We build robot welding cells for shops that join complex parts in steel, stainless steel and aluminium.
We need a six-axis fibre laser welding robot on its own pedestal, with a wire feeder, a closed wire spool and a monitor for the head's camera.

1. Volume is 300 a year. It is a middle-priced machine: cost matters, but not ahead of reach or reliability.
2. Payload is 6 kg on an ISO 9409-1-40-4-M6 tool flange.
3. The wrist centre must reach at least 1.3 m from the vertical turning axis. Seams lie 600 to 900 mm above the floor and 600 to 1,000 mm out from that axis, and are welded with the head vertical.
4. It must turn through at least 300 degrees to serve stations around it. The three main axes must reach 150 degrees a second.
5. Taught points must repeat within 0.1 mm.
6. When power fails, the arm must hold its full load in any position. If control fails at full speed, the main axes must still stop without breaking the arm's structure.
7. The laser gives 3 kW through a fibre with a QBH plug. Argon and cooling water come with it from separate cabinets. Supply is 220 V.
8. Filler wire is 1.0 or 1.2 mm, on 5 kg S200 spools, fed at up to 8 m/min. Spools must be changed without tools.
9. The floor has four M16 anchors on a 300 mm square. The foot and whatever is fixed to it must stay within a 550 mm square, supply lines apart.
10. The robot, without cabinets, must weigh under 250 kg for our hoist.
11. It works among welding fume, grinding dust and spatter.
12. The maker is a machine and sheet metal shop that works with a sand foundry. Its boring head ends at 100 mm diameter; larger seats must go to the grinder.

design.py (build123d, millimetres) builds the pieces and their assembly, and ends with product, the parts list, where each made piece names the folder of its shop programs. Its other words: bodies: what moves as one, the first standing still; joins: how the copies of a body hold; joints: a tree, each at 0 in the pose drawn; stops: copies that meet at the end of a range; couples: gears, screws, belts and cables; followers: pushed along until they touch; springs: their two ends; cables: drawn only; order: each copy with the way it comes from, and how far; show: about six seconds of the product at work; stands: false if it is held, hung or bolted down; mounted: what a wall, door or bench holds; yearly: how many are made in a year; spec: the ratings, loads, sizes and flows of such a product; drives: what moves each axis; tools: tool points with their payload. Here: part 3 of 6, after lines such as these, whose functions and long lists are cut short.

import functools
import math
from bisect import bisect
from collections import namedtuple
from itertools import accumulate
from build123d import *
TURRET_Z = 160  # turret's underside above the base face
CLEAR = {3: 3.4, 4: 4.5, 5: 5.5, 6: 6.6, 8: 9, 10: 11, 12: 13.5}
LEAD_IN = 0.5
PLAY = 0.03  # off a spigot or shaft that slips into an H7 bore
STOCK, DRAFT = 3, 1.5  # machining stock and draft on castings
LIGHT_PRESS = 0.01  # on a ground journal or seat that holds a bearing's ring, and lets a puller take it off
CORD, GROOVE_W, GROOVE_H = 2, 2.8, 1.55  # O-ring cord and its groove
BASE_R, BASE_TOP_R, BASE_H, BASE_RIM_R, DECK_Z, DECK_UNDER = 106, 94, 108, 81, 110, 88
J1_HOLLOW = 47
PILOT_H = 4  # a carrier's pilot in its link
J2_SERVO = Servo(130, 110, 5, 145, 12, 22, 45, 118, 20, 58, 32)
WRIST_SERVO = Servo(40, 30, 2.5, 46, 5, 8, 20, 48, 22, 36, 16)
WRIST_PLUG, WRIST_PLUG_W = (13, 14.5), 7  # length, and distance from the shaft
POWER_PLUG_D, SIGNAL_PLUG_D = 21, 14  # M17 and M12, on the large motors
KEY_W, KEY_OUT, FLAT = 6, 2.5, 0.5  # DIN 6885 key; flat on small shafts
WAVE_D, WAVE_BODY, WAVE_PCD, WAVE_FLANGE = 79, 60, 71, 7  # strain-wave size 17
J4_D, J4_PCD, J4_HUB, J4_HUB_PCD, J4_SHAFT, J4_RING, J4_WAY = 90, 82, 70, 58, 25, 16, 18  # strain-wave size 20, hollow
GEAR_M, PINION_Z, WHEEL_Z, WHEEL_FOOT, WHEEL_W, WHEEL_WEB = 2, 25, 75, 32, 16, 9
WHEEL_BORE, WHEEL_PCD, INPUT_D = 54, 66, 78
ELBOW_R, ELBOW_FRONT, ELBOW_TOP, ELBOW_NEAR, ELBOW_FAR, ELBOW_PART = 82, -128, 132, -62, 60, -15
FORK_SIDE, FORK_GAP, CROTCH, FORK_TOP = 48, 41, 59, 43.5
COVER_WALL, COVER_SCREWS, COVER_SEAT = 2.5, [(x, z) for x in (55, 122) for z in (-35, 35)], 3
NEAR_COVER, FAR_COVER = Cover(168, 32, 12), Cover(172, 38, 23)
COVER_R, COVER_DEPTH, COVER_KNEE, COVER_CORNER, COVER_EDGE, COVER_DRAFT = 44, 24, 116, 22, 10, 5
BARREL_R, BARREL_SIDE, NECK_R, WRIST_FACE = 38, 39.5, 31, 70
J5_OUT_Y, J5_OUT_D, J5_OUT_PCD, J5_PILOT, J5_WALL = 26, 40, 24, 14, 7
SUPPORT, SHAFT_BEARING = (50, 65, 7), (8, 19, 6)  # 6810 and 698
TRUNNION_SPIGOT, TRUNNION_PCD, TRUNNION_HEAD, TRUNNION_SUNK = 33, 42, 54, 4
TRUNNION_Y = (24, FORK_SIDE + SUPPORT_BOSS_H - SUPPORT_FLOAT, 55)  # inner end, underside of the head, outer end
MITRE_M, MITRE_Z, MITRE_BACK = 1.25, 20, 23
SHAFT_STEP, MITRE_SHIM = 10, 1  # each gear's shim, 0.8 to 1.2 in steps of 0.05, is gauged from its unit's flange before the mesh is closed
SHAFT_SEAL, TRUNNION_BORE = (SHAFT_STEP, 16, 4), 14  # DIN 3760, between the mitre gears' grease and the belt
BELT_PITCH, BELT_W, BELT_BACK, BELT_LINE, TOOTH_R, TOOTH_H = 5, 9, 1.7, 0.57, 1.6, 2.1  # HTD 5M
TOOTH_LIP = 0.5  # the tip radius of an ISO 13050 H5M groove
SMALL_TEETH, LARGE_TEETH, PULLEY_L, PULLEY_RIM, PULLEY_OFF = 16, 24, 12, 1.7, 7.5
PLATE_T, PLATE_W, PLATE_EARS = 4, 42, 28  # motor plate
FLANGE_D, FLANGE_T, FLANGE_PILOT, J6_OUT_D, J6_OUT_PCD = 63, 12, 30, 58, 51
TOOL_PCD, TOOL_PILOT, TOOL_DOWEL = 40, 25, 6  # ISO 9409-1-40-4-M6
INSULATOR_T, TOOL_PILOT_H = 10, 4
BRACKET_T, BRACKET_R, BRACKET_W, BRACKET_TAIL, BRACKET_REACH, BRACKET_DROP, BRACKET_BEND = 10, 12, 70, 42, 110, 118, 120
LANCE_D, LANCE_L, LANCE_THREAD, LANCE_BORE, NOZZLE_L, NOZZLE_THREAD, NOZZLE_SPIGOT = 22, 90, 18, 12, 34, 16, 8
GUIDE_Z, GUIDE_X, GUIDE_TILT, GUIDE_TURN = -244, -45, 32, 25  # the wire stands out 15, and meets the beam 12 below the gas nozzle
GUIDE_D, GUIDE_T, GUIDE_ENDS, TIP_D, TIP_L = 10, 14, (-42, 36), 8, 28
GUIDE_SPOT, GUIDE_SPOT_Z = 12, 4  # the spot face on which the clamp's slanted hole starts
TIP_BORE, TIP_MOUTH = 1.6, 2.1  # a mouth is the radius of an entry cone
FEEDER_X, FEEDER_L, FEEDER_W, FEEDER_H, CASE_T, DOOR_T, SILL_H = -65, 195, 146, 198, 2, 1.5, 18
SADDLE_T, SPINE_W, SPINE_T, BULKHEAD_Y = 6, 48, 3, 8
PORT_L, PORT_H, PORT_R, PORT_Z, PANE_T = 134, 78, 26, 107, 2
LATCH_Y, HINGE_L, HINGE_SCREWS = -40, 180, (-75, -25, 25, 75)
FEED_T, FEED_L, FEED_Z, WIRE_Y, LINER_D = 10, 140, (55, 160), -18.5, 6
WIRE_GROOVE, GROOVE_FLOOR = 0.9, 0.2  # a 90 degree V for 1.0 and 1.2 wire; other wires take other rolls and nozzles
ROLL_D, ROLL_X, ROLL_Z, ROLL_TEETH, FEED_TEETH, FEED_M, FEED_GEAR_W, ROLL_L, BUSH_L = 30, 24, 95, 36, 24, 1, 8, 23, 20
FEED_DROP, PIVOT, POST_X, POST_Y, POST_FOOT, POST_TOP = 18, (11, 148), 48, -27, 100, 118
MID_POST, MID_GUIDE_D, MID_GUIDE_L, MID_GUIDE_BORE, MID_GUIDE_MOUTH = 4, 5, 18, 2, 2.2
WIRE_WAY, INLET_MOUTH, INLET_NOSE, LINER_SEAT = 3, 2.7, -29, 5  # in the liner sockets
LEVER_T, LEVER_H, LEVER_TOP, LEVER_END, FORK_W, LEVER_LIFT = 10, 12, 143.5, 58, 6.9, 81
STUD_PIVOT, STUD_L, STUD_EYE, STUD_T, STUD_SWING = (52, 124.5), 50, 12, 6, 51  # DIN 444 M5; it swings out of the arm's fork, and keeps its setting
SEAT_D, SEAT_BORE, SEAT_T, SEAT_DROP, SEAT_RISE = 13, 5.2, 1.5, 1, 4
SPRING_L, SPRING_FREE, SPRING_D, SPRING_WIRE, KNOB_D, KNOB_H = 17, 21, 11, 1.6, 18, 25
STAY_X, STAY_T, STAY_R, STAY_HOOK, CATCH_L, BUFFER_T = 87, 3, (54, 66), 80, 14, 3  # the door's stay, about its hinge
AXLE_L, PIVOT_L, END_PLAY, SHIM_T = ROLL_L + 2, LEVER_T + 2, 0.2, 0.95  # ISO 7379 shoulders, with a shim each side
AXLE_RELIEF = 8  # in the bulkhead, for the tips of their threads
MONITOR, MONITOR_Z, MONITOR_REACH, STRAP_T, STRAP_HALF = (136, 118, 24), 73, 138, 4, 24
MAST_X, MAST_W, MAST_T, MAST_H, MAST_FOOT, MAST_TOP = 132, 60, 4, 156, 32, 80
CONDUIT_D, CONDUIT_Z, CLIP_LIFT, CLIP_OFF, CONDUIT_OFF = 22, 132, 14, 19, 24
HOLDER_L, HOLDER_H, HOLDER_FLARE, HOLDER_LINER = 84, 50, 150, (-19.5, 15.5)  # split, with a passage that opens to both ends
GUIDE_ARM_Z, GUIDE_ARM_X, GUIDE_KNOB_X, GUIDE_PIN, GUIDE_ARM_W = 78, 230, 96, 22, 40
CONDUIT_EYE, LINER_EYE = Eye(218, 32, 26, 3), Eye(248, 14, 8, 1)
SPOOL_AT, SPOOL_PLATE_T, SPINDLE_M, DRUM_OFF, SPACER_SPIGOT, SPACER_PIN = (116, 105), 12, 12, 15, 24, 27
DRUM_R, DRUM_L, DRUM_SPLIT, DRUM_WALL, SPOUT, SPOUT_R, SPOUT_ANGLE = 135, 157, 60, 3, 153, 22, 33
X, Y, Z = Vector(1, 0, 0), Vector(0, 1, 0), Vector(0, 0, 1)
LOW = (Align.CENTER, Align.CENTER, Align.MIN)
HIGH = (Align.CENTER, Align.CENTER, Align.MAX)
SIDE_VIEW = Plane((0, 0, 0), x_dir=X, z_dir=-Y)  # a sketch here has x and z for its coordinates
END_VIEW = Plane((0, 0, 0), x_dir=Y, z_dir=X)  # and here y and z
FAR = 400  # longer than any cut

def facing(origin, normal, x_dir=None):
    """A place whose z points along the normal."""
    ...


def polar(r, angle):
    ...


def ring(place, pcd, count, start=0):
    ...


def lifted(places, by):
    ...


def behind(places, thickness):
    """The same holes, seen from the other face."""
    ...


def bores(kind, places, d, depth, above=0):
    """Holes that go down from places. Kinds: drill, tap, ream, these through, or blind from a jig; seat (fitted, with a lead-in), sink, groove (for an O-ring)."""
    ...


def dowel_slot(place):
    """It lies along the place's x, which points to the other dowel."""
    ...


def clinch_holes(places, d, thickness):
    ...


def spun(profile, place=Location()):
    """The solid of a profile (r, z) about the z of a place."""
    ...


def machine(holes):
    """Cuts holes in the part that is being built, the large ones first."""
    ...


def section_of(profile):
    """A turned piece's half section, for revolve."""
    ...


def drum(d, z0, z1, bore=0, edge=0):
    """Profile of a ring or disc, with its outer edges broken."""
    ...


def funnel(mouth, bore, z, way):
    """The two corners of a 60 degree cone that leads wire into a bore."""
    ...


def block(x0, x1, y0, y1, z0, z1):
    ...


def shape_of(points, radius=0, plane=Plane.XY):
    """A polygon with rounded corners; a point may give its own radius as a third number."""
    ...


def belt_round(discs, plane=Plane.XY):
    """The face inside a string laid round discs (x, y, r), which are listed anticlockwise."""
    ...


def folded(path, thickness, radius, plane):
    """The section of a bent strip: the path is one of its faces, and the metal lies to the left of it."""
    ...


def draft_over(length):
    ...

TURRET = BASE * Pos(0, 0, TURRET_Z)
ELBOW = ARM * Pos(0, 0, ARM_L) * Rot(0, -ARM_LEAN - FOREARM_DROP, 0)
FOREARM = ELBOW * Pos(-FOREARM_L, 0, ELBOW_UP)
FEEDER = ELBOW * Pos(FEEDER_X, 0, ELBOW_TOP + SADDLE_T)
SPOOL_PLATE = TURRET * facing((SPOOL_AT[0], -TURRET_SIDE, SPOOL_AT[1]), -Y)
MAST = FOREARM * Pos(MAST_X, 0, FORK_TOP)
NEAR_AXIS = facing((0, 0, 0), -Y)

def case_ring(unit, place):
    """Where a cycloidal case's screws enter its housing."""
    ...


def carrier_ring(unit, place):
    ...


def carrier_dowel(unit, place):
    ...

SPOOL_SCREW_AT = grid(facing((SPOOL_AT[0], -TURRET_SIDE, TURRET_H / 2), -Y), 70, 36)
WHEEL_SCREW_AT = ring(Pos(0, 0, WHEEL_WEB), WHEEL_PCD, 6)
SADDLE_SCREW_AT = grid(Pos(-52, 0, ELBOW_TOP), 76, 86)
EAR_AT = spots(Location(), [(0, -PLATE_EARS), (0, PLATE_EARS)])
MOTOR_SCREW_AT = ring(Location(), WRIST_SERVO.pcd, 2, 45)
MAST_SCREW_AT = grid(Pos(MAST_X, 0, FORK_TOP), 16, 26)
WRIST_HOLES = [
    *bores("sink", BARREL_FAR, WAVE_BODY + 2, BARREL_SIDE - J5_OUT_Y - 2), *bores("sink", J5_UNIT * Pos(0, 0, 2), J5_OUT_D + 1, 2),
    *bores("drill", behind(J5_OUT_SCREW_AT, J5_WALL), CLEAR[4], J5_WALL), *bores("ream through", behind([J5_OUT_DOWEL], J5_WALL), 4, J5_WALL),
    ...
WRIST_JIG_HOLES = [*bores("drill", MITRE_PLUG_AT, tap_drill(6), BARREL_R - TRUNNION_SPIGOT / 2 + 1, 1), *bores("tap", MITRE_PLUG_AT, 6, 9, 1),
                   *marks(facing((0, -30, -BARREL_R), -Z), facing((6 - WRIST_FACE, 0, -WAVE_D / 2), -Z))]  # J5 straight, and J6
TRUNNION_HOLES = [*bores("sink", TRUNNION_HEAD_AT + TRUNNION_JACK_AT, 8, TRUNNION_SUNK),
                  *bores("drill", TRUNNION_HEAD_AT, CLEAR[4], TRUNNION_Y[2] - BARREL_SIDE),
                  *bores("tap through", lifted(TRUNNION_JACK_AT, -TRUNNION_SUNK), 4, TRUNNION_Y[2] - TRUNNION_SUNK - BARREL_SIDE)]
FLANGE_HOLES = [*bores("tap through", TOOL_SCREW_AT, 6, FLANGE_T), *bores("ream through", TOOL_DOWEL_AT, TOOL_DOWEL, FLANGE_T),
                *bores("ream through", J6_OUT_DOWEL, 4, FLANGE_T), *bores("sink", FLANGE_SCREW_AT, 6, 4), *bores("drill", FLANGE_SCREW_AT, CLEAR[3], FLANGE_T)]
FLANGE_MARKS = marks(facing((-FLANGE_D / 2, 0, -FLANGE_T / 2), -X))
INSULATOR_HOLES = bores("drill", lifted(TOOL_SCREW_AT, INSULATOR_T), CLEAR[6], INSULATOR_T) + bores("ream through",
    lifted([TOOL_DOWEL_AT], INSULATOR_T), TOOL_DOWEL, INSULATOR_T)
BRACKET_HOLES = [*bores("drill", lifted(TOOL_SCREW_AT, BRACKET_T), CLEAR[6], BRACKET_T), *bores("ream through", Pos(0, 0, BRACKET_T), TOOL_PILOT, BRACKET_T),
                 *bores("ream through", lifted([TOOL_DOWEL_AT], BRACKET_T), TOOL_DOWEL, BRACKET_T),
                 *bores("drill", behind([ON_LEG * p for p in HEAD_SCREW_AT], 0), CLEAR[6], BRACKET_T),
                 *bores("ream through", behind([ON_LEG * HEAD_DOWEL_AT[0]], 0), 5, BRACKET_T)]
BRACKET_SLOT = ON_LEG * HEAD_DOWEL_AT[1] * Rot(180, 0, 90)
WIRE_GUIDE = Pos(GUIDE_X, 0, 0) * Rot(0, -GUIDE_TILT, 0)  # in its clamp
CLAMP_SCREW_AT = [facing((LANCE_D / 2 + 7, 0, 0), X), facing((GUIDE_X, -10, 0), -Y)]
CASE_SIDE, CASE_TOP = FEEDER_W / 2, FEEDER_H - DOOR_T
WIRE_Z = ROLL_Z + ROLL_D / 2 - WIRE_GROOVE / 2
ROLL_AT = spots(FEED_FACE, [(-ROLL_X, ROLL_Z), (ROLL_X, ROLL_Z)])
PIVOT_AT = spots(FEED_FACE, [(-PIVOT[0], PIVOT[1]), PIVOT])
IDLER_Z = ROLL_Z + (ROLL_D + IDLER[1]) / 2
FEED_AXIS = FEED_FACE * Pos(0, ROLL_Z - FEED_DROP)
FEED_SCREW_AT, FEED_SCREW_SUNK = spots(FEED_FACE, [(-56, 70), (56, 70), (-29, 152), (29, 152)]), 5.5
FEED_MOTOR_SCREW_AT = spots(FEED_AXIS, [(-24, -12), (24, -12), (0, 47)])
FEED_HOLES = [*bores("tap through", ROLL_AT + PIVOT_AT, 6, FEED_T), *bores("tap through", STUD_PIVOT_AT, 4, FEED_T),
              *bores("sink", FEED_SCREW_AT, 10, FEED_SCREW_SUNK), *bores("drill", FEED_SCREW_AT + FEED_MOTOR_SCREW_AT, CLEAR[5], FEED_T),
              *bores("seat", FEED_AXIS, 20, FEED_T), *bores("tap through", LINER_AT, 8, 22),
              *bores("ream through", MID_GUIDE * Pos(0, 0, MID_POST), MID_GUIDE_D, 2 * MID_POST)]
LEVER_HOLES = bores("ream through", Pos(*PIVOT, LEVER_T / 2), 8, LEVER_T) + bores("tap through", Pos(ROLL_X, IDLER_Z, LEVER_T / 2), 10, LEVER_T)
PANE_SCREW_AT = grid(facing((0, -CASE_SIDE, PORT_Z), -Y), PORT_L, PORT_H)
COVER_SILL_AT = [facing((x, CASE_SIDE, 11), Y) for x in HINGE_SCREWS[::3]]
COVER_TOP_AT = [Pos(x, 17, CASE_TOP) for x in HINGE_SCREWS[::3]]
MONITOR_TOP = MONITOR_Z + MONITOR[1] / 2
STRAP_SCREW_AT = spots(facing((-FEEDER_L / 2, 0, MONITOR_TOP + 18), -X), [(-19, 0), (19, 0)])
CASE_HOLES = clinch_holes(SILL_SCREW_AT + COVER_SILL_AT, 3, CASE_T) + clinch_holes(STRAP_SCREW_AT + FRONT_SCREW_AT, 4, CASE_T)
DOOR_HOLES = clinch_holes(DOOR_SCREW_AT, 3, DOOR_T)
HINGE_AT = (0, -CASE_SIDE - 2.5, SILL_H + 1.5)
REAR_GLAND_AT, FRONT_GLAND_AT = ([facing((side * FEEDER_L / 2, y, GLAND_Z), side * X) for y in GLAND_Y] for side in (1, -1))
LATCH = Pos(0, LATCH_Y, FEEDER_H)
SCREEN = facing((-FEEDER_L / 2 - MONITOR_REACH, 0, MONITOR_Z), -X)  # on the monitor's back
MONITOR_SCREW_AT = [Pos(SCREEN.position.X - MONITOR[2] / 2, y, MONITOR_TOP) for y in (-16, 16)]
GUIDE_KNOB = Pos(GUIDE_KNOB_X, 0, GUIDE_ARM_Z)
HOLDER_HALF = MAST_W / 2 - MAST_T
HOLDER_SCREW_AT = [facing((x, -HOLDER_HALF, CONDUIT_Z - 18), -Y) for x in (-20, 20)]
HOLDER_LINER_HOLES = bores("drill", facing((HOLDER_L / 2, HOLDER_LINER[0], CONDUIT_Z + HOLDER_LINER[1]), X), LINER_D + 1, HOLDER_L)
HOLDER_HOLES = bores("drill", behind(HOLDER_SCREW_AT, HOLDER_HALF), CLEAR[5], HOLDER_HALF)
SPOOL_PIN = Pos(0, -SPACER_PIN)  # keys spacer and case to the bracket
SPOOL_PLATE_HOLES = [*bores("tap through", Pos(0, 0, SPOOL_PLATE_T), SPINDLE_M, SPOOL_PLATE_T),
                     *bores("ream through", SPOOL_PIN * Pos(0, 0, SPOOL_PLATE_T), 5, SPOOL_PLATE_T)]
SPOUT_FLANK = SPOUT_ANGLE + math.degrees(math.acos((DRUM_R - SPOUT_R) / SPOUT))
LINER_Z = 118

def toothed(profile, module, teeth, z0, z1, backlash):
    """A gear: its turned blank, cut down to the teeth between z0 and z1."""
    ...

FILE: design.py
def cover_shell(cover, inset=0):
    """A belt cover as a solid; with an inset, the room in it."""
    wide, corner = COVER_R - inset, COVER_CORNER - inset
    x, y = cover.end - COVER_CORNER, cover.half - COVER_CORNER
    with BuildPart() as shell:
        extrude(belt_round([(0, 0, wide), (COVER_KNEE, 0, wide), (x, -y, corner), (x, y, corner), (COVER_KNEE, 0, wide)]), COVER_DEPTH + 1, dir=Z,
                taper=COVER_DRAFT)
        side = [(-COVER_R - 1, -1), (cover.end + 1, -1), (cover.end + 1, cover.tail - inset), (COVER_KNEE + 6, COVER_DEPTH - inset, 80 - inset),
                (-COVER_R - 1, COVER_DEPTH - inset)]
        extrude(shape_of(side, plane=SIDE_VIEW), COVER_R + 1, both=True, mode=Mode.INTERSECT)
        fillet([e for e in edges() if e.bounding_box().min.Z > 1], COVER_EDGE - inset)
    return shell.part


def cover_bosses():
    return [spun([(0, 0), (7, 0), (7 + draft_over(30), 30), (0, 30)], Pos(*p)) for p in COVER_SCREWS]


def cover_wells():
    """For the screws' heads and shanks."""
    return [spun([(0, 0), (CLEAR[4] / 2, 0), (CLEAR[4] / 2, COVER_SEAT), (4.3, COVER_SEAT), (4.3 + draft_over(30), 33), (0, 33)], Pos(*p))
            for p in COVER_SCREWS]


def belt_cover(sizes):
    """A moulded half shell on z = 0, with four sunk screws."""
    with BuildPart() as cover:
        add(cover_shell(sizes))
        with BuildPart(mode=Mode.SUBTRACT):
            add(cover_shell(sizes, COVER_WALL))
            add(cover_bosses(), mode=Mode.SUBTRACT)
        add(cover_wells(), mode=Mode.SUBTRACT)
    return cover.part


def make_near_belt_cover():
    return belt_cover(NEAR_COVER)


def make_far_belt_cover():
    return belt_cover(FAR_COVER)


@functools.cache
def wrist_casting():
    side, face = BARREL_SIDE + STOCK, WRIST_FACE + STOCK
    with BuildPart() as casting:
        add(spun(drum(2 * BARREL_R, -side - 1, side + 1), facing((0, 0, 0), Y, Z)))
        add(spun([(0, 0), (NECK_R + 2, 0), (NECK_R + 2, 36), (NECK_R, 46), (NECK_R + 2, 51), (WAVE_D / 2, 57), (WAVE_D / 2, face + 1), (0, face + 1)],
                 facing((0, 0, 0), -X)))
        outline = shape_of([(-face, -side), (50, -side), (50, side), (-face, side)])
        add(extrude(outline, 45, taper=DRAFT, both=True, mode=Mode.PRIVATE), mode=Mode.INTERSECT)
    return casting.part


@functools.cache
def wrist_core():
    with BuildPart() as core:
        add(spun(drum(TRUNNION_SPIGOT - 6, J5_WALL + 3 - J5_OUT_Y, BARREL_SIDE + 22), NEAR_AXIS))
        add(spun([(0, 0), (12, 0), (12, WRIST_FACE - 6), (25, WRIST_FACE - 6), (25, WRIST_FACE + 22), (0, WRIST_FACE + 22)], facing((0, 0, 0), -X)))
    return core.part


def make_wrist_housing():
    with BuildPart() as housing:
        add(wrist_casting())
        add(block(-WRIST_FACE, 50, -BARREL_SIDE, BARREL_SIDE, -50, 50), mode=Mode.INTERSECT)
        add(wrist_core(), mode=Mode.SUBTRACT)
        machine(WRIST_HOLES + WRIST_JIG_HOLES)
    return housing.part

SEAL_Y = TRUNNION_Y[2] - SHAFT_BEARING[2] - SHAFT_SEAL[2] - 2
TRUNNION_PILOT, TRUNNION_JOURNAL, TRUNNION_SEAT = TRUNNION_SPIGOT - PLAY, SUPPORT[0] + LIGHT_PRESS, SHAFT_BEARING[1] - LIGHT_PRESS


def trunnion_profile(stock=0):
    """With stock on the diameters that are ground."""
    (inner, neck, outer), seat, wide = TRUNNION_Y, TRUNNION_SEAT - stock, SHAFT_BEARING[2]
    spigot, journal = (TRUNNION_PILOT + stock) / 2, (TRUNNION_JOURNAL + stock) / 2
    return [(seat / 2 + LEAD_IN, inner), (spigot - LEAD_IN, inner), (spigot, inner + LEAD_IN), (spigot, BARREL_SIDE),
            (journal - LEAD_IN, BARREL_SIDE), (journal, BARREL_SIDE + LEAD_IN), (journal, neck),
            (TRUNNION_HEAD / 2, neck), (TRUNNION_HEAD / 2, outer - LEAD_IN), (TRUNNION_HEAD / 2 - LEAD_IN, outer), (seat / 2 + LEAD_IN, outer),
            (seat / 2, outer - LEAD_IN),
            (seat / 2, outer - wide), (SHAFT_SEAL[1] / 2 + LEAD_IN, outer - wide), (SHAFT_SEAL[1] / 2, outer - wide - LEAD_IN),
            (SHAFT_SEAL[1] / 2, SEAL_Y), (TRUNNION_BORE / 2, SEAL_Y), (TRUNNION_BORE / 2, inner + wide), (seat / 2, inner + wide),
            (seat / 2, inner + LEAD_IN)]


def make_trunnion():
    with BuildPart() as trunnion:
        revolve(section_of(trunnion_profile()), Axis.Z)
        machine(TRUNNION_HOLES)
    return trunnion.part


SHAFT_ENDS = (12, FORK_SIDE + PULLEY_OFF + PULLEY_L)
SHAFT_FLATS = [(SHAFT_ENDS[0], MITRE_BACK), (SHAFT_ENDS[1] - PULLEY_L, SHAFT_ENDS[1])]
SHAFT_D = SHAFT_BEARING[0]  # j5; pressed out at the gear's end, the shaft takes the outer bearing along and bares the seal
SHAFT_SHOULDERS = (TRUNNION_Y[0] + SHAFT_BEARING[2], TRUNNION_Y[2] - SHAFT_BEARING[2] - END_PLAY)


def j6_shaft_profile(stock=0):
    """With stock on the diameters that are ground; the seal runs on the step."""
    (first, last), (low, high), r, step = SHAFT_ENDS, SHAFT_SHOULDERS, (SHAFT_D + stock) / 2, (SHAFT_STEP + stock) / 2
    edge = 0.3 + stock / 2
    return [(0, first), (r - edge, first), (r, first + edge), (r, low), (step - edge, low), (step, low + edge), (step, high - edge),
            (step - edge, high), (r, high), (r, last - edge), (r - edge, last), (0, last)]


def make_j6_shaft():
    with BuildPart() as shaft:
        revolve(section_of(j6_shaft_profile()), Axis.Z)
        add([block(SHAFT_D / 2 - FLAT, 6, -5, 5, *ends) for ends in SHAFT_FLATS], mode=Mode.SUBTRACT)
    return shaft.part


def pulley_r(teeth):
    return teeth * BELT_PITCH / math.pi / 2 - BELT_LINE


def pulley_profile(teeth, bore):
    r = pulley_r(teeth)
    return [(bore / 2 + 0.3, 0), (r + 2.5, 0), (r + 2.5, PULLEY_RIM), (r, PULLEY_RIM), (r, PULLEY_L), (bore / 2 + 0.3, PULLEY_L),
            (bore / 2, PULLEY_L - 0.3), (bore / 2, 0.3)]


def pulley_screw(teeth):
    return facing((pulley_r(teeth), 0, (PULLEY_L + PULLEY_RIM) / 2), X)


def pulley_holes(teeth, bore):
    return bores("tap through", pulley_screw(teeth), 4, pulley_r(teeth) - bore / 2 + 1)


def groove_centres(teeth):
    """The centres of the round floor of the groove on +x, and of its lip toward +y."""
    floor, lip = pulley_r(teeth) - TOOTH_H + TOOTH_R, pulley_r(teeth) - TOOTH_LIP
    angle = math.acos((floor ** 2 + lip ** 2 - (TOOTH_R + TOOTH_LIP) ** 2) / (2 * floor * lip))
    return Vector(floor, 0), Vector(polar(lip, math.degrees(angle)))


def pulley_groove(teeth):
    floor, lip = groove_centres(teeth)
    flank, land = floor + (lip - floor).normalized() * TOOTH_R, lip.normalized() * pulley_r(teeth)
    with BuildSketch() as groove:
        with BuildLine():
            RadiusArc(land, flank, TOOTH_LIP)
            Line(land, (pulley_r(teeth) + 1, 0))
            mirror(about=Plane.XZ)
            ThreePointArc(flank, floor - X * TOOTH_R, (flank.X, -flank.Y))
        make_face()
    return groove.sketch


def pulley(teeth, bore):
    """HTD 5M, with a rim on one side; the other pulley of the pair has its rim on the other."""
    groove = pulley_groove(teeth)
    with BuildPart() as wheel:
        revolve(section_of(pulley_profile(teeth, bore)), Axis.Z)
        with BuildSketch(Plane.XY.offset(PULLEY_RIM)):
            with PolarLocations(0, teeth):
                add(groove)
        extrude(amount=PULLEY_L, mode=Mode.SUBTRACT)
        machine(pulley_holes(teeth, bore))
    return wheel.part


def make_motor_pulley():
    return pulley(SMALL_TEETH, WRIST_SERVO.shaft)


def make_j5_pulley():
    return pulley(LARGE_TEETH, WRIST_SERVO.shaft)


def make_j4_pulley():
    return pulley(LARGE_TEETH, J4_SHAFT)


MOTOR_PLATE_HOLES = bores("tap through", lifted(MOTOR_SCREW_AT, PLATE_T), 4, PLATE_T)


def make_motor_plate():
    half = PLATE_W / 2
    with BuildPart() as plate:
        outline = [(half, -half, 3), (half, half, 3), (7, half + 2), (7, PLATE_EARS + 6, 3), (-7, PLATE_EARS + 6, 3), (-7, half + 2)]
        extrude(shape_of(outline + [(-x, -y, *r) for x, y, *r in outline]), PLATE_T)
        with BuildSketch():
            with Locations(*EAR_AT):
                SlotOverall(CLEAR[4] + 3, CLEAR[4])  # the belt is tensioned in these
        extrude(amount=PLATE_T, mode=Mode.SUBTRACT)
        machine(bores("drill", Pos(0, 0, PLATE_T), WRIST_SERVO.spigot + 0.3, PLATE_T) + MOTOR_PLATE_HOLES)
    return plate.part


FLANGE_PROFILE = [(0, 2 - FLANGE_T), (FLANGE_PILOT / 2, 2 - FLANGE_T), (FLANGE_PILOT / 2, LEAD_IN - FLANGE_T),
                  (FLANGE_PILOT / 2 + LEAD_IN, -FLANGE_T),
                  (FLANGE_D / 2 - LEAD_IN, -FLANGE_T), (FLANGE_D / 2, LEAD_IN - FLANGE_T), (FLANGE_D / 2, -LEAD_IN), (FLANGE_D / 2 - LEAD_IN, 0),
                  (TOOL_PILOT / 2 + LEAD_IN, 0), (TOOL_PILOT / 2, -LEAD_IN), (TOOL_PILOT / 2, -6), (0, -6)]
PILOT_R, PILOT_TOP = (TOOL_PILOT - PLAY) / 2, INSULATOR_T + TOOL_PILOT_H
INSULATOR_PROFILE = [(0, -TOOL_PILOT_H), (PILOT_R - LEAD_IN, -TOOL_PILOT_H), (PILOT_R, LEAD_IN - TOOL_PILOT_H), (PILOT_R, 0), (FLANGE_D / 2 + 2, 0),
                     (FLANGE_D / 2 + 2, INSULATOR_T - LEAD_IN), (FLANGE_D / 2 + 2 - LEAD_IN, INSULATOR_T), (PILOT_R, INSULATOR_T),
                     (PILOT_R, PILOT_TOP - LEAD_IN), (PILOT_R - LEAD_IN, PILOT_TOP), (0, PILOT_TOP)]


def make_tool_flange():
    with BuildPart() as flange:
        revolve(section_of(FLANGE_PROFILE), Axis.Z)
        machine(FLANGE_HOLES + FLANGE_MARKS)
    return flange.part


def make_insulator():
    """Keeps the head's heat from the wrist, and centres the bracket; the screws through it earth the head."""
    with BuildPart() as disc:
        revolve(section_of(INSULATOR_PROFILE), Axis.Z)
        machine(INSULATOR_HOLES)
    return disc.part


# ======================================================================== Head bracket and nozzles
def bracket_blank():
    """Bent and drilled, before its slot is milled."""
    leg = Vector(polar(BRACKET_DROP, BRACKET_BEND))
    with BuildPart() as bracket:
        extrude(folded([(-BRACKET_TAIL, 0), (BRACKET_REACH, 0), (BRACKET_REACH + leg.X, leg.Y)], BRACKET_T, BRACKET_R, SIDE_VIEW), BRACKET_W / 2,
                both=True)
        extrude(shape_of([(-BRACKET_TAIL, -BRACKET_W / 2, 6), (FAR, -BRACKET_W / 2), (FAR, BRACKET_W / 2), (-BRACKET_TAIL, BRACKET_W / 2, 6)]), FAR,
                mode=Mode.INTERSECT)
        machine(BRACKET_HOLES)
    return bracket.part


def make_head_bracket():
    with BuildPart() as bracket:
        add(bracket_blank())
        extrude(dowel_slot(BRACKET_SLOT), -BRACKET_T, mode=Mode.SUBTRACT)
    return bracket.part


LANCE_R, NOZZLE_R, LANCE_TOP_R = (LANCE_D - 0.06) / 2, NOZZLE_THREAD / 2, LANCE_THREAD / 2
LANCE_END = -LANCE_L - NOZZLE_SPIGOT
LANCE_PROFILE = [(LANCE_BORE / 2, LANCE_END), (NOZZLE_R - 0.8, LANCE_END), (NOZZLE_R, LANCE_END + 0.8), (NOZZLE_R, -LANCE_L - 2),
                 (NOZZLE_R - 0.8, -LANCE_L - 2), (NOZZLE_R - 0.8, -LANCE_L),
                 (LANCE_R - 0.5, -LANCE_L), (LANCE_R, 0.5 - LANCE_L), (LANCE_R, 0), (LANCE_TOP_R - 0.8, 0), (LANCE_TOP_R - 0.8, 2), (LANCE_TOP_R, 2),
                 (LANCE_TOP_R, 9.2), (LANCE_TOP_R - 0.8, 10), (LANCE_BORE / 2, 10)]
NOZZLE_TAP = NOZZLE_SPIGOT + 1  # the cone is slender, so that it unscrews past the wire nozzle
NOZZLE_PROFILE = [(2.5, -NOZZLE_L), (3.4, -NOZZLE_L), (10, -NOZZLE_TAP), (10, 0), (NOZZLE_R, 0), (NOZZLE_R, -NOZZLE_TAP), (NOZZLE_R - 0.5, -NOZZLE_TAP),
                  (NOZZLE_R - 0.5, -NOZZLE_TAP - 2), (2.5, -NOZZLE_TAP - 5)]
WIRE_TUBE_PROFILE = [(3, GUIDE_ENDS[0]), (GUIDE_D / 2, GUIDE_ENDS[0]), (GUIDE_D / 2, GUIDE_ENDS[1] - 0.4), (GUIDE_D / 2 - 0.4, GUIDE_ENDS[1]),
                     (3, GUIDE_ENDS[1]), (3, GUIDE_ENDS[1] - 9), (2.5, GUIDE_ENDS[1] - 9), (2.5, GUIDE_ENDS[0] + 9), (3, GUIDE_ENDS[0] + 9)]
WIRE_TIP_PROFILE = [(TIP_BORE / 2, -TIP_L), (1.8, -TIP_L), (TIP_D / 2, -12), (TIP_D / 2, 0), (2.3, 0), (2.3, 2), (3, 2), (3, 6.4), (2.4, 7),
                    *funnel(TIP_MOUTH, TIP_BORE / 2, 7, -1)]


def make_nozzle_tube():
    with BuildPart() as tube:
        revolve(section_of(LANCE_PROFILE), Axis.Z)
    return tube.part


def make_gas_nozzle():
    with BuildPart() as nozzle:
        revolve(section_of(NOZZLE_PROFILE), Axis.Z)
    return nozzle.part


def make_wire_tube():
    with BuildPart() as tube:
        revolve(section_of(WIRE_TUBE_PROFILE), Axis.Z)
    return tube.part


def make_wire_nozzle():
    with BuildPart() as nozzle:
        revolve(section_of(WIRE_TIP_PROFILE), Axis.Z)
    return nozzle.part


CLAMP_OUTLINE = [(GUIDE_X - 14, -10, 3), (-16, -10, 5), (-10, -16, 3), (LANCE_D / 2 + 7, -16, 6), (LANCE_D / 2 + 7, 16, 6), (-10, 16, 3),
                 (-16, 10, 5), (GUIDE_X - 14, 10, 3)]
GUIDE_MOUTH = WIRE_GUIDE * Pos(0, 0, GUIDE_SPOT_Z)
CLAMP_HOLES = [*bores("seat", Pos(0, 0, GUIDE_T / 2), LANCE_D, GUIDE_T),
               *bores("sink", GUIDE_MOUTH, GUIDE_SPOT, 0, 9), *bores("drill", GUIDE_MOUTH, GUIDE_D + 0.1, 16)]
CLAMP_THREADS = bores("tap through", CLAMP_SCREW_AT, 4, 8)


def make_wire_clamp():
    with BuildPart() as clamp:
        extrude(shape_of(CLAMP_OUTLINE), GUIDE_T / 2, both=True)
        machine(CLAMP_HOLES + CLAMP_THREADS)
    return clamp.part


# ======================================================================== Wire feeder
SADDLE_PATH = [(ELBOW_FRONT + 6, ELBOW_TOP), (10, ELBOW_TOP), (58, GUIDE_ARM_Z - SADDLE_T), (GUIDE_KNOB_X + 34, GUIDE_ARM_Z - SADDLE_T)]
SADDLE_HOLES = bores("tap through", GUIDE_KNOB, 6, SADDLE_T) + bores("ream through", GUIDE_KNOB * Pos(GUIDE_PIN, 0), 6, SADDLE_T)


def make_saddle():
    """Lies between elbow and feeder; its tail carries the conduit guide."""
    y, half = GUIDE_KNOB.position.Y, GUIDE_ARM_W / 2
    with BuildPart() as saddle:
        extrude(folded(SADDLE_PATH, SADDLE_T, SADDLE_T, SIDE_VIEW), 52, both=True)
        extrude(shape_of([(-FAR, -52), (-2, -52, 4), (-2, y - half), (FAR, y - half), (FAR, y + half), (-2, y + half), (-2, 52, 4), (-FAR, 52)]), FAR,
                mode=Mode.INTERSECT)
        machine(SADDLE_HOLES + bores("drill", lifted(SADDLE_SCREW_AT, SADDLE_T), CLEAR[6], SADDLE_T))
    return saddle.part


def make_guide_arm():
    """From its clamping knob; conduit and liner each pass through an eye."""
    with BuildPart() as arm:
        with BuildSketch():
            add(belt_round([(-6, 0, 15), (GUIDE_ARM_X - GUIDE_KNOB_X, 0, 34)]))
            with Locations((12, 0)):
                SlotOverall(44, CLEAR[6], mode=Mode.SUBTRACT)
            for eye in (CONDUIT_EYE, LINER_EYE):
                with Locations((eye.x - GUIDE_KNOB_X, 0)):
                    Circle(eye.hole / 2, mode=Mode.SUBTRACT)
        extrude(amount=SADDLE_T)
    return arm.part


CASE_FLAT = CASE_SIDE - 2 * CASE_T


def wall_holes(side, glands):
    """For the liner socket and the glands, in an end wall."""
    return bores("drill", facing((side * FEEDER_L / 2, WIRE_Y, WIRE_Z), side * X), 13, CASE_T) + bores("drill", glands, 12.3, CASE_T)


def make_feeder_case():
    """Floor, sills and front wall; the rear wall is welded on."""
    half = FEEDER_L / 2
    with BuildPart() as case:
        extrude(folded([(-half, CASE_TOP), (-half, 0), (half, 0)], CASE_T, CASE_T, SIDE_VIEW), CASE_FLAT, both=True)
        extrude(folded([(-CASE_SIDE, SILL_H), (-CASE_SIDE, 0), (CASE_SIDE, 0), (CASE_SIDE, SILL_H)], CASE_T, CASE_T, END_VIEW), HINGE_L / 2,
                both=True)
        machine(CASE_HOLES + wall_holes(-1, FRONT_GLAND_AT) + bores("drill",
            lifted([FEEDER.inverse() * ELBOW * p for p in SADDLE_SCREW_AT], SADDLE_T + CASE_T), CLEAR[6], CASE_T))
    return case.part


CATCH_Z = (HINGE_AT[2] + STAY_R[1] + 2, HINGE_AT[2] + STAY_HOOK + 1)


def make_rear_wall():
    """With a lug that the door's stay hooks behind."""
    half, (low, high) = FEEDER_L / 2, CATCH_Z
    with BuildPart() as wall:
        add(block(half - CASE_T, half, -CASE_FLAT, CASE_FLAT, CASE_T, CASE_TOP))
        add(block(0, half, -CASE_FLAT, 6 - CASE_FLAT, low - 3, high + 3), mode=Mode.SUBTRACT)
        extrude(folded([(half - CATCH_L, -CASE_FLAT), (half, -CASE_FLAT), (half, 6 - CASE_FLAT)], CASE_T, CASE_T, Plane.XY.offset(low)), high - low, dir=Z)
        machine(wall_holes(1, REAR_GLAND_AT))
    return wall.part


def make_door_stay():
    """A quadrant about the hinge; its hook meets the buffer when the door lies level."""
    _, y, z = HINGE_AT
    door, face = DOOR_T - CASE_SIDE - y, CASE_T + BUFFER_T - CASE_FLAT - y
    with BuildPart() as stay:
        with BuildSketch(END_VIEW.offset(STAY_X)):
            with Locations((y, z)):
                Circle(STAY_R[1])
                with Locations((0, -face)):
                    Rectangle(STAY_HOOK, 10, align=(Align.MIN, Align.MAX))
                Circle(STAY_R[0], mode=Mode.SUBTRACT)
                with Locations((door, -face - 5)):
                    Rectangle(FAR, FAR, align=Align.MIN, mode=Mode.INTERSECT)
        extrude(amount=STAY_T)
    return stay.part


def make_bulkhead():
    half, top = FEEDER_L / 2 - CASE_T, CASE_TOP - SPINE_T
    with BuildPart() as plate:
        extrude(shape_of([(3 - half, CASE_T), (half - 3, CASE_T), (half, CASE_T + 3), (half, top), (-half, top), (-half, CASE_T + 3)],
                         plane=SIDE_VIEW.offset(-BULKHEAD_Y)), SPINE_T, dir=Y)
        machine(BULKHEAD_HOLES + bores("drill", lifted(FEED_MOTOR_SCREW_AT, -FEED_T), CLEAR[5], SPINE_T) + bores("drill",
            FEED_AXIS * Pos(0, 0, -FEED_T), 21, SPINE_T))
        machine(bores("drill", lifted(ROLL_AT + PIVOT_AT, -FEED_T), AXLE_RELIEF, SPINE_T))
    return plate.part


BULKHEAD_HOLES = clinch_holes(lifted(FEED_SCREW_AT, -FEED_T), 5, SPINE_T)
SPINE_HOLES = bores("tap through", COVER_TOP_AT, 3, SPINE_T)


def make_spine():
    with BuildPart() as strip:
        with Locations((0, 0, CASE_TOP)):
            Box(FEEDER_L - 2 * CASE_T, SPINE_W, SPINE_T, align=HIGH)
        machine(SPINE_HOLES)
    return strip.part


def make_feeder_door():
    with BuildPart() as door:
        extrude(folded([(-8, FEEDER_H), (-CASE_SIDE, FEEDER_H), (-CASE_SIDE, SILL_H + 3)], DOOR_T, DOOR_T, END_VIEW), FEEDER_L / 2, both=True)
        with BuildSketch(SIDE_VIEW.offset(CASE_SIDE)):
            with Locations((0, PORT_Z)):
                RectangleRounded(PORT_L, PORT_H, PORT_R)
        extrude(amount=-DOOR_T, mode=Mode.SUBTRACT)
        machine(DOOR_HOLES + bores("drill", PANE_SCREW_AT, CLEAR[3], DOOR_T) + bores("drill", LATCH, 16.3, DOOR_T))
    return door.part


def make_feeder_cover():
    outer = CASE_SIDE + DOOR_T
    with BuildPart() as cover:
        extrude(folded([(outer, 5), (outer, FEEDER_H), (8, FEEDER_H)], DOOR_T, DOOR_T, END_VIEW), FEEDER_L / 2, both=True)
        machine(bores("drill", lifted(COVER_SILL_AT + COVER_TOP_AT, DOOR_T), CLEAR[3], DOOR_T))
    return cover.part


def make_pane():
    with BuildPart() as pane:
        with BuildSketch():
            RectangleRounded(PORT_L + 14, PORT_H + 14, 7)
            with GridLocations(PORT_L, PORT_H, 2, 2):
                Circle(CLEAR[3] / 2, mode=Mode.SUBTRACT)
        extrude(amount=PANE_T)
    return pane.part


# Rubber closes the case's ends, between the edges of the end walls and the sheets beside them
STRIP_W, STRIP_X = (FEEDER_L - HINGE_L) / 2, (FEEDER_L + HINGE_L) / 4
DOOR_STRIP = [(DOOR_T - CASE_SIDE, SILL_H + 3), (-CASE_FLAT, SILL_H + 3), (-CASE_FLAT, CASE_TOP), (DOOR_T - CASE_SIDE, CASE_TOP, DOOR_T + 0.2)]
COVER_STRIP = [(CASE_FLAT, 0), (CASE_SIDE, 0), (CASE_SIDE, CASE_TOP, DOOR_T + 0.2), (CASE_FLAT, CASE_TOP)]
CORNER_STRIP = [(-CASE_SIDE, 0), (-CASE_FLAT, 0), (-CASE_FLAT, SILL_H + 3), (-CASE_SIDE, SILL_H + 3)]  # beside the sill, under the door
CATCH_STRIP = [(0, CATCH_Z[0] - 8), (4, CATCH_Z[0] - 8), (4, CATCH_Z[1] + 8), (0, CATCH_Z[1] + 8)]  # over the slots beside the stay's lug


def end_strip(outline):
    with BuildPart() as strip:
        extrude(shape_of(outline, plane=END_VIEW), STRIP_W / 2, both=True)
    return strip.part


FEED_OUTLINE = [(side * x, z, r) for side in (1, -1) for x, z, r in [
    (FEED_L / 2, FEED_Z[0], 4), (FEED_L / 2, STUD_PIVOT[1] + 7, 4), (39, STUD_PIVOT[1] + 7, 7), (39, FEED_Z[1], 4)][::side]]


def make_feed_plate():
    with BuildPart() as plate:
        extrude(shape_of(FEED_OUTLINE, plane=SIDE_VIEW.offset(-BULKHEAD_Y)), FEED_T, dir=-Y)
        add([block(*ends, POST_Y, BULKHEAD_Y, POST_FOOT, POST_TOP)
             for ends in ((-FEED_L / 2, -POST_X), (-MID_POST, MID_POST), (POST_X, FEED_L / 2))])  # posts for the wire guides
        machine(FEED_HOLES)
    return plate.part


MID_GUIDE_PROFILE = [*drum(MID_GUIDE_D - PLAY, -MID_GUIDE_L / 2, MID_GUIDE_L / 2, MID_GUIDE_BORE)[:-1],
                     *funnel(MID_GUIDE_MOUTH, MID_GUIDE_BORE / 2, MID_GUIDE_L / 2, -1)]


def make_centre_guide():
    with BuildPart() as guide:
        revolve(section_of(MID_GUIDE_PROFILE), Axis.Z)
    return guide.part


ROLL_TIP, FEED_TIP = FEED_M * (ROLL_TEETH + 2) / 2, FEED_M * (FEED_TEETH + 2) / 2
GROOVE_Z = BULKHEAD_Y - FEED_T - 1 - WIRE_Y  # from the roll's back
ROLL_BORE, FEED_PINION_L, FEED_BACKLASH = 10, 17, 0.08
GROOVE_HALF = WIRE_GROOVE + GROOVE_FLOOR / 2
ROLL_PROFILE = [(ROLL_BORE / 2 + 0.3, 0), (ROLL_TIP, 0), (ROLL_TIP, FEED_GEAR_W), (ROLL_D / 2, FEED_GEAR_W), (ROLL_D / 2, GROOVE_Z - GROOVE_HALF),
                (ROLL_D / 2 - WIRE_GROOVE, GROOVE_Z - GROOVE_FLOOR / 2), (ROLL_D / 2 - WIRE_GROOVE, GROOVE_Z + GROOVE_FLOOR / 2),
                (ROLL_D / 2, GROOVE_Z + GROOVE_HALF), (ROLL_D / 2, ROLL_L - 0.5),
                (ROLL_D / 2 - 0.5, ROLL_L), (ROLL_BORE / 2, ROLL_L), (ROLL_BORE / 2, 0.3)]
FEED_PINION_PROFILE = [(ROLL_BORE / 2 + 0.3, 0), (FEED_TIP, 0), (FEED_TIP, FEED_GEAR_W), (9, FEED_GEAR_W), (9, FEED_PINION_L - 0.5),
                       (8.5, FEED_PINION_L), (ROLL_BORE / 2, FEED_PINION_L), (ROLL_BORE / 2, 0.3)]
FEED_PINION_SCREW = facing((9, 0, 13), X)
FEED_PINION_HOLES = bores("tap through", FEED_PINION_SCREW, 4, 5)


def make_drive_roll():
    return toothed(ROLL_PROFILE, FEED_M, ROLL_TEETH, 0, FEED_GEAR_W, FEED_BACKLASH)


def make_feed_pinion():
    with BuildPart() as pinion:
        add(toothed(FEED_PINION_PROFILE, FEED_M, FEED_TEETH, 0, FEED_GEAR_W, FEED_BACKLASH))
        machine(FEED_PINION_HOLES)
    return pinion.part


def lever_outline():
    low = LEVER_TOP - LEVER_H
    with BuildSketch() as outline:
        add(belt_round([(ROLL_X, IDLER_Z, 9.5), (*PIVOT, 9.5)]))
        add(shape_of([(ROLL_X, IDLER_Z), (ROLL_X + 9.5, IDLER_Z), (ROLL_X + 9.5, low, 4.5), (LEVER_END, low, 2), (LEVER_END, LEVER_TOP, 2),
                      (ROLL_X - 6, LEVER_TOP)]))
        fillet(vertices().sort_by_distance((ROLL_X, LEVER_TOP))[0], 4.5)
    return outline.face()


def lever_fork():
    """The slot in which the tension stud lies, open at the arm's end."""
    return belt_round([(0, 0, FORK_W / 2), (14, 0, FORK_W / 2)], Plane(facing((STUD_PIVOT[0], LEVER_TOP, 0), Y)))


def make_pressure_arm():
    with BuildPart() as lever:
        extrude(lever_outline(), LEVER_T / 2, both=True)
        extrude(lever_fork(), LEVER_H + 0.5, dir=-Y, mode=Mode.SUBTRACT)
        machine(LEVER_HOLES)
    return lever.part


SEAT_SLEEVE = LEVER_TOP - STUD_PIVOT[1] - STUD_EYE / 2 - SEAT_DROP
SEAT_PROFILE = [(SEAT_BORE / 2, -SEAT_SLEEVE), (FORK_W / 2 - 0.1, -SEAT_SLEEVE), (FORK_W / 2 - 0.1, 0), (SEAT_D / 2 - 1, 0), (SEAT_D / 2, 1),
                (SEAT_D / 2, SEAT_T), (SEAT_BORE / 2, SEAT_T)]


def make_spring_seat():
    """Rides over the arm's end as the stud is swung in; swung out, its sleeve rests on the stud's eye and keeps the spring pressed."""
    with BuildPart() as seat:
        revolve(section_of(SEAT_PROFILE), Axis.Z)
    return seat.part


def make_tension_spring():
    with BuildPart() as spring:
        revolve(section_of(drum(SPRING_D, 0, SPRING_L, SPRING_D - 2 * SPRING_WIRE)), Axis.Z)
    return spring.part


KNOB_CUP = SPRING_L - SEAT_RISE
KNOB_PROFILE = [(SPRING_D / 2 + 0.5, -KNOB_CUP), (KNOB_D / 2 - 1.5, -KNOB_CUP), (KNOB_D / 2 - 1.5, 0), (KNOB_D / 2, 1.5),
                (KNOB_D / 2, KNOB_H - KNOB_CUP - 1), (KNOB_D / 2 - 1, KNOB_H - KNOB_CUP),
                (2.5, KNOB_H - KNOB_CUP), (2.5, 0), (SPRING_D / 2 + 0.5, 0)]
INLET_PROFILE = [*funnel(INLET_MOUTH, WIRE_WAY / 2, INLET_NOSE, 1)[::-1], (3, INLET_NOSE), (3, -20.3), (4, -19.3), (4, -2.5), (3.1, -2.5), (3.1, 0), (6, 0),
                 (6, 37), (5.5, 37.5), (3.05, 37.5), (3.05, LINER_SEAT), (WIRE_WAY / 2, LINER_SEAT - 0.9)]
LINER_SCREW = facing((-6, 0, 32.5), -X)
LINER_HOLES = bores("tap through", LINER_SCREW, 3, 4)


def make_tension_knob():
    with BuildPart() as knob:
        revolve(section_of(KNOB_PROFILE), Axis.Z)
    return knob.part


def make_liner_socket():
    with BuildPart() as socket:
        revolve(section_of(INLET_PROFILE), Axis.Z)
        machine(LINER_HOLES)
    return socket.part


# ======================================================================== Monitor bracket, conduit mast, spool case
STRAP_PATH = [(SCREEN.position.X - MONITOR[2] + 2, MONITOR_TOP), (-FEEDER_L / 2, MONITOR_TOP), (-FEEDER_L / 2, MONITOR_TOP + 28)]


def make_monitor_bracket():
    with BuildPart() as strap:
        extrude(folded(STRAP_PATH, STRAP_T, STRAP_T, SIDE_VIEW), STRAP_HALF, both=True)
        machine(bores("drill", lifted(STRAP_SCREW_AT + MONITOR_SCREW_AT, STRAP_T), CLEAR[4], STRAP_T))
    return strap.part


CHEEK_HOLES = bores("drill", behind([MAST.inverse() * FOREARM * p for p in MAST_SCREW_AT[::2]], 0), CLEAR[5], MAST_T)  # drilled after bending


def make_mast_cheek():
    foot, top = MAST_FOOT / 2, MAST_TOP / 2
    with BuildPart() as cheek:
        extrude(folded([(-MAST_W / 2, MAST_H), (-MAST_W / 2, 0), (-3, 0)], MAST_T, MAST_T, END_VIEW), top, both=True)
        extrude(shape_of([(-foot, -1), (foot, -1), (foot, 20), (top, 90), (top, MAST_H, 4), (-top, MAST_H, 4), (-top, 90), (-foot, 20)],
                         plane=SIDE_VIEW), MAST_W, both=True, mode=Mode.INTERSECT)
        with BuildSketch(SIDE_VIEW.offset(MAST_W / 2)):
            with Locations((0, CONDUIT_Z + 4), (0, CONDUIT_Z - 32)):
                RectangleRounded(54, 16, 3)
        extrude(amount=-MAST_T, mode=Mode.SUBTRACT)
        machine(CHEEK_HOLES + bores("drill", lifted(HOLDER_SCREW_AT, MAST_T), CLEAR[5], MAST_T))
    return cheek.part


HOLDER_BOX = (-HOLDER_L / 2, HOLDER_L / 2, -HOLDER_HALF, 0, CONDUIT_Z - HOLDER_H / 2, CONDUIT_Z + HOLDER_H / 2)
HOLDER_WAIST = (CONDUIT_D + 1) / 2


def make_conduit_holder():
    """One of two halves, which close round the finished conduit."""
    with BuildPart() as holder:
        add(block(*HOLDER_BOX))
        with BuildSketch(Plane.XY.offset(CONDUIT_Z)):
            Rectangle(HOLDER_L, HOLDER_H / 2, align=(Align.CENTER, Align.MIN))
            with Locations((0, HOLDER_WAIST + HOLDER_FLARE)):
                Circle(HOLDER_FLARE, mode=Mode.SUBTRACT)
        revolve(axis=Axis((0, 0, CONDUIT_Z), X), mode=Mode.SUBTRACT)
        machine(HOLDER_HOLES + HOLDER_LINER_HOLES)
    return holder.part


def make_spool_bracket():
    with BuildPart() as plate:
        extrude(shape_of([(-48, 6 - SPOOL_AT[1]), (48, 6 - SPOOL_AT[1]), (48, -30), (30, 38), (-30, 38), (-48, -30)], 8), SPOOL_PLATE_T)
        machine(SPOOL_PLATE_HOLES + bores("drill", lifted([SPOOL_PLATE.inverse() * TURRET * p for p in SPOOL_SCREW_AT], SPOOL_PLATE_T), CLEAR[8],
                                          SPOOL_PLATE_T))
    return plate.part

SPACER_PROFILE = [*drum(70, -DRUM_OFF, 0, CLEAR[SPINDLE_M], LEAD_IN)[:-1], (SPACER_SPIGOT / 2, 0), (SPACER_SPIGOT / 2, DRUM_WALL),
                  (CLEAR[SPINDLE_M] / 2, DRUM_WALL)]
SPACER_HOLES = bores("ream through", SPOOL_PIN, 5, DRUM_OFF)


def make_spool_spacer():
    """Its spigot stands through the case's floor, so that the spindle tightens on metal."""
    with BuildPart() as spacer:
        revolve(section_of(SPACER_PROFILE), Axis.Z)
        machine(SPACER_HOLES)
    return spacer.part


def drum_body(levels):
    """A drum with its spout, through levels (z, how far inside the outline of DRUM_R and SPOUT_R; negative is outside)."""
    return Solid.make_loft([belt_round([(0, 0, DRUM_R - inset), (*polar(SPOUT, SPOUT_ANGLE), SPOUT_R - inset)], Plane.XY.offset(z)).outer_wire()
                            for z, inset in levels], ruled=True)


CASE_LEVELS = [(0, 19.5), (1.2, 16.2), (3.3, 14.2), (6.5, 13), (24, 11), (31, 3), (34, 2), (DRUM_SPLIT, 1.1)]
CASE_ROOM = [(DRUM_WALL, 19.5), (4, 17.5), (7, 16), (25.5, 14), (33.5, 5), (DRUM_SPLIT + 1, 4.1)]
LID_LEVELS = [(DRUM_SPLIT - 8, -3.6), (DRUM_SPLIT + 0.5, -3), (DRUM_SPLIT + 2.2, -2.1), (DRUM_SPLIT + 5, 1), (DRUM_L - 7, 5.5), (DRUM_L - 2.2, 7.7),
              (DRUM_L, 12)]
LID_ROOM = [(DRUM_SPLIT - 9, -0.55), (DRUM_SPLIT, 0), (DRUM_SPLIT + 3.5, 4), (DRUM_L - 8, 8.5), (DRUM_L - 4, 10), (DRUM_L - DRUM_WALL, 12.5)]
LID_BEADS = [(104, 112), (70, 78), (0, 32)]  # raised rings on the lid's face
LINER_PORT = Location(Plane((0, 0, LINER_Z), x_dir=Z, z_dir=polar(1, SPOUT_FLANK))) * Pos(0, 88, DRUM_R - 3.6)


def lid_beads(z, less=0):
    return [spun([(a and a + less - 2, z - 0.5), (b - less + 2, z - 0.5), (b - less, z + 1.5), (a and a + less, z + 1.5)]) for a, b in LID_BEADS]


def make_spool_case():
    with BuildPart() as case:
        add(drum_body(CASE_LEVELS))
        add(drum_body(CASE_ROOM), mode=Mode.SUBTRACT)
        machine(DRUM_HOLES)
    return case.part


def make_spool_lid():
    with BuildPart() as lid:
        add([drum_body(LID_LEVELS), *lid_beads(DRUM_L)])
        add([drum_body(LID_ROOM), *lid_beads(DRUM_L - DRUM_WALL, 1.2)], mode=Mode.SUBTRACT)
        machine(LID_HOLES)
    return lid.part


DRUM_HOLES = bores("drill", Pos(0, 0, DRUM_WALL), SPACER_SPIGOT + 0.5, DRUM_WALL) + bores("drill", SPOOL_PIN * Pos(0, 0, DRUM_WALL), 5.5, DRUM_WALL)
LID_HOLES = bores("drill", Pos(0, 0, DRUM_L + 1.5), CLEAR[8], DRUM_WALL) + bores("drill", LINER_PORT, 12.5, 6, 2)


# ======================================================================== Bought drives
def turned(profile, holes=()):
    with BuildPart() as part:
        revolve(section_of(profile), Axis.Z)
        if holes:
            machine(holes)
    return part.part


def cycloid_case(unit):
    """Pin ring with its bolt flange, and a groove for the O-ring on its spigot."""
    body_r, bore, groove = (unit.body - PLAY) / 2, unit.carrier / 2 + 0.1, unit.seat + 6
    return turned([(bore, PILOT_H + 2), (body_r, PILOT_H + 2), (body_r, unit.front), (unit.flange / 2 - 1, unit.front),
                   (unit.flange / 2, unit.front + 1), (unit.flange / 2, unit.seat), (body_r, unit.seat),
                   (body_r, groove - GROOVE_W / 2), (body_r - GROOVE_H, groove - GROOVE_W / 2), (body_r - GROOVE_H, groove + GROOVE_W / 2),
                   (body_r, groove + GROOVE_W / 2),
                   (body_r, unit.length - 5), (body_r - 1, unit.length - 4), (bore, unit.length - 4)],
                   bores("drill", case_ring(unit, Location()), CLEAR[unit.case_m], 0, unit.seat - unit.front))


def carrier_holes(unit):
    face = facing((0, 0, 0), -Z)
    return bores("tap", carrier_ring(unit, face), unit.out_m, 2 * unit.out_m + 2) + bores("ream", carrier_dowel(unit, face), 8, 13) + bores("groove",
        face, unit.ring, GROOVE_H)


INPUT_COLLAR = (INPUT_D / 2 + 5, 32, 42)


def cycloid_carrier(unit, room, room_from, hollow=False):
    r, bore = (unit.carrier - PLAY) / 2, (J1_HOLLOW if hollow else unit.bore) / 2
    out, low, high = INPUT_COLLAR
    race = [(room / 2, high + 0.1), (out + 0.05, high + 0.1), (out + 0.05, low - 0.1), (room / 2, low - 0.1)] if hollow else []
    return turned([(bore, 0), (r - LEAD_IN, 0), (r, LEAD_IN), (r, unit.length), (room / 2, unit.length), *race, (room / 2, room_from),
                   (bore, room_from)], carrier_holes(unit))


def input_gear(servo, reach):
    """The reducer's first pinion, on a keyed sleeve; drawn from the motor's face."""
    end = servo.shaft_l
    with BuildPart() as gear:
        revolve(section_of([(servo.shaft / 2, 10), (18, 10), (18, end + 10), (11, end + 10), (11, reach), (5.5, reach), (5.5, end + 20),
                            (3.3, end + 20), (3.3, end), (servo.shaft / 2, end)]), Axis.Z)
        add(block(0, servo.shaft / 2 + KEY_OUT + 0.3, -KEY_W / 2, KEY_W / 2, 10, end), mode=Mode.SUBTRACT)
    return gear.part


J1_INPUT_TOP = TURRET_Z - DECK_Z + WHEEL_FOOT
J1_INPUT_HOLES = bores("tap", lifted(WHEEL_SCREW_AT, J1_INPUT_TOP - WHEEL_WEB), 5, 13)


def make_j1_reducer_input():
    hub, r, (out, low, high) = (WHEEL_BORE - PLAY) / 2, INPUT_D / 2, INPUT_COLLAR
    return turned([(J1_HOLLOW / 2, 27), (r, 27), (r, low), (out, low), (out, high), (r, high), (r, J1_INPUT_TOP),
                   (hub, J1_INPUT_TOP), (hub, J1_INPUT_TOP + 7), (J1_HOLLOW / 2, J1_INPUT_TOP + 7)], J1_INPUT_HOLES)


def servo_outline(servo, z):
    """Square, with the corners taken off and fluted for the screws."""
    half, cut = servo.frame / 2, servo.frame * 0.22 + 2
    face = shape_of([(sx * (half - a), sy * (half - b)) for sx, sy, order in ((1, 1, 1), (-1, 1, -1), (-1, -1, 1), (1, -1, -1))
                     for a, b in [(0, cut), (cut, 0)][::order]], servo.frame / 16)
    r, pcd = (4.3, servo.pcd) if servo == WRIST_SERVO else (11, servo.pcd + 7)
    return Pos(0, 0, z) * face.cut(*(p * Face(Wire.make_circle(r)) for p in ring(Location(), pcd, 4, 45)))


def servo_frame(servo):
    with BuildPart() as frame:
        with BuildSketch():
            RectangleRounded(servo.frame, servo.frame, servo.frame / 9)
        extrude(amount=-servo.flange)
        extrude(servo_outline(servo, -servo.flange), servo.flange - servo.body)
        if servo.frame == J2_SERVO.frame:  # two flutes run along each side
            with BuildSketch(Plane.XY.offset(-servo.flange)):
                with PolarLocations(servo.frame / 2 + 1, 4), GridLocations(1, servo.frame / 3, 1, 2):
                    Circle(2.5)
            extrude(amount=servo.flange - servo.body, mode=Mode.SUBTRACT)
        Cylinder((servo.spigot - PLAY) / 2, servo.spigot_h, align=LOW)
        Cylinder(servo.shaft / 2 + 0.05, FAR, mode=Mode.SUBTRACT)
        add(spun(drum(servo.frame / 2 + 1, 6 - servo.body, -servo.flange - 6)), mode=Mode.SUBTRACT)
        machine(bores("drill", MOTOR_SCREW_AT, CLEAR[4], servo.flange) if servo == WRIST_SERVO else bores("drill", ring(Location(), servo.pcd, 4, 45),
            CLEAR[8], servo.flange))
    return frame.part


def shaft_thread(servo):
    return bores("tap", Pos(0, 0, servo.shaft_l), 6, 14)


def servo_rotor(servo):
    r, core, tail = (servo.shaft - 0.01) / 2, servo.frame / 4, -servo.body - servo.brake - 6
    with BuildPart() as rotor:
        revolve(section_of([(0, tail), (r, tail), (r, 6.1 - servo.body), (core, 6.1 - servo.body), (core, -servo.flange - 6.1),
                            (r, -servo.flange - 6.1), (r, servo.shaft_l - 0.4), (r - 0.4, servo.shaft_l), (0, servo.shaft_l)]), Axis.Z)
        if servo == WRIST_SERVO:
            add(block(servo.shaft / 2 - FLAT, 6, -5, 5, 5, servo.shaft_l), mode=Mode.SUBTRACT)
        else:
            add(block(0, servo.shaft / 2 + KEY_OUT, 0.01 - KEY_W / 2, KEY_W / 2 - 0.01, 12, servo.shaft_l - 3))
            machine(shaft_thread(servo))
    return rotor.part


def power_plug(servo):
    return Vector(servo.frame / 2 + 11, 0, -servo.body - servo.brake / 2)


def encoder_plug(servo):
    return Vector(servo.cap / 2 + 9, 0, -servo.body - servo.brake - servo.cap_l / 2)


def wrist_plugs():
    """A small motor's keyed power and signal plugs lie on a flat of its cap, inside its frame, and pass its window with it."""
    return [(0, WRIST_PLUG[1], -WRIST_SERVO.body - WRIST_SERVO.brake - k * WRIST_SERVO.cap_l / 4) for k in (1, 3)]


def servo_brake(servo):
    with BuildPart() as brake:
        extrude(servo_outline(servo, -servo.body), -servo.brake)
        chamfer(edges().group_by(Axis.Z)[0], servo.frame / 50)
        if servo != WRIST_SERVO:
            with Locations(facing(power_plug(servo) + 10 * X, X)):
                Cylinder(POWER_PLUG_D / 2, 30, align=HIGH)  # keyed power and brake plug
            add(screw_heads(ring(facing((0, 0, -servo.body - servo.brake), -Z), 0.8 * servo.frame, 4, 45), 5))
        Cylinder(servo.shaft / 2 + 0.5, FAR, mode=Mode.SUBTRACT)
    return brake.part


def servo_encoder(servo):
    top = -servo.body - servo.brake
    with BuildPart() as encoder:
        revolve(section_of([(servo.shaft / 2 + 0.5, top), (servo.cap / 2, top), (servo.cap / 2, top - servo.cap_l + 3),
                            (servo.cap / 2 - 3, top - servo.cap_l), (0, top - servo.cap_l), (0, top - 7), (servo.shaft / 2 + 0.5, top - 7)]), Axis.Z)
        if servo != WRIST_SERVO:
            with Locations(facing(encoder_plug(servo) + 8 * X, X)):
                Cylinder(SIGNAL_PLUG_D / 2, 20, align=HIGH)  # keyed signal plug
            lid = facing((0, 0, top - servo.cap_l), -Z)
            with Locations(lid):
                Cone(servo.cap / 5, servo.cap / 5 - 2, 2, align=LOW)
            add(screw_heads(ring(lid, servo.cap - 14, 4, 45)))
        else:
            add(block(-servo.cap, servo.cap, WRIST_PLUG[1] - WRIST_PLUG_W / 2, servo.cap, top - servo.cap_l, top), mode=Mode.SUBTRACT)
            with Locations(*wrist_plugs()):
                Box(WRIST_PLUG[0], WRIST_PLUG_W, WRIST_PLUG_W, align=(Align.MAX, Align.CENTER, Align.CENTER))
    return encoder.part
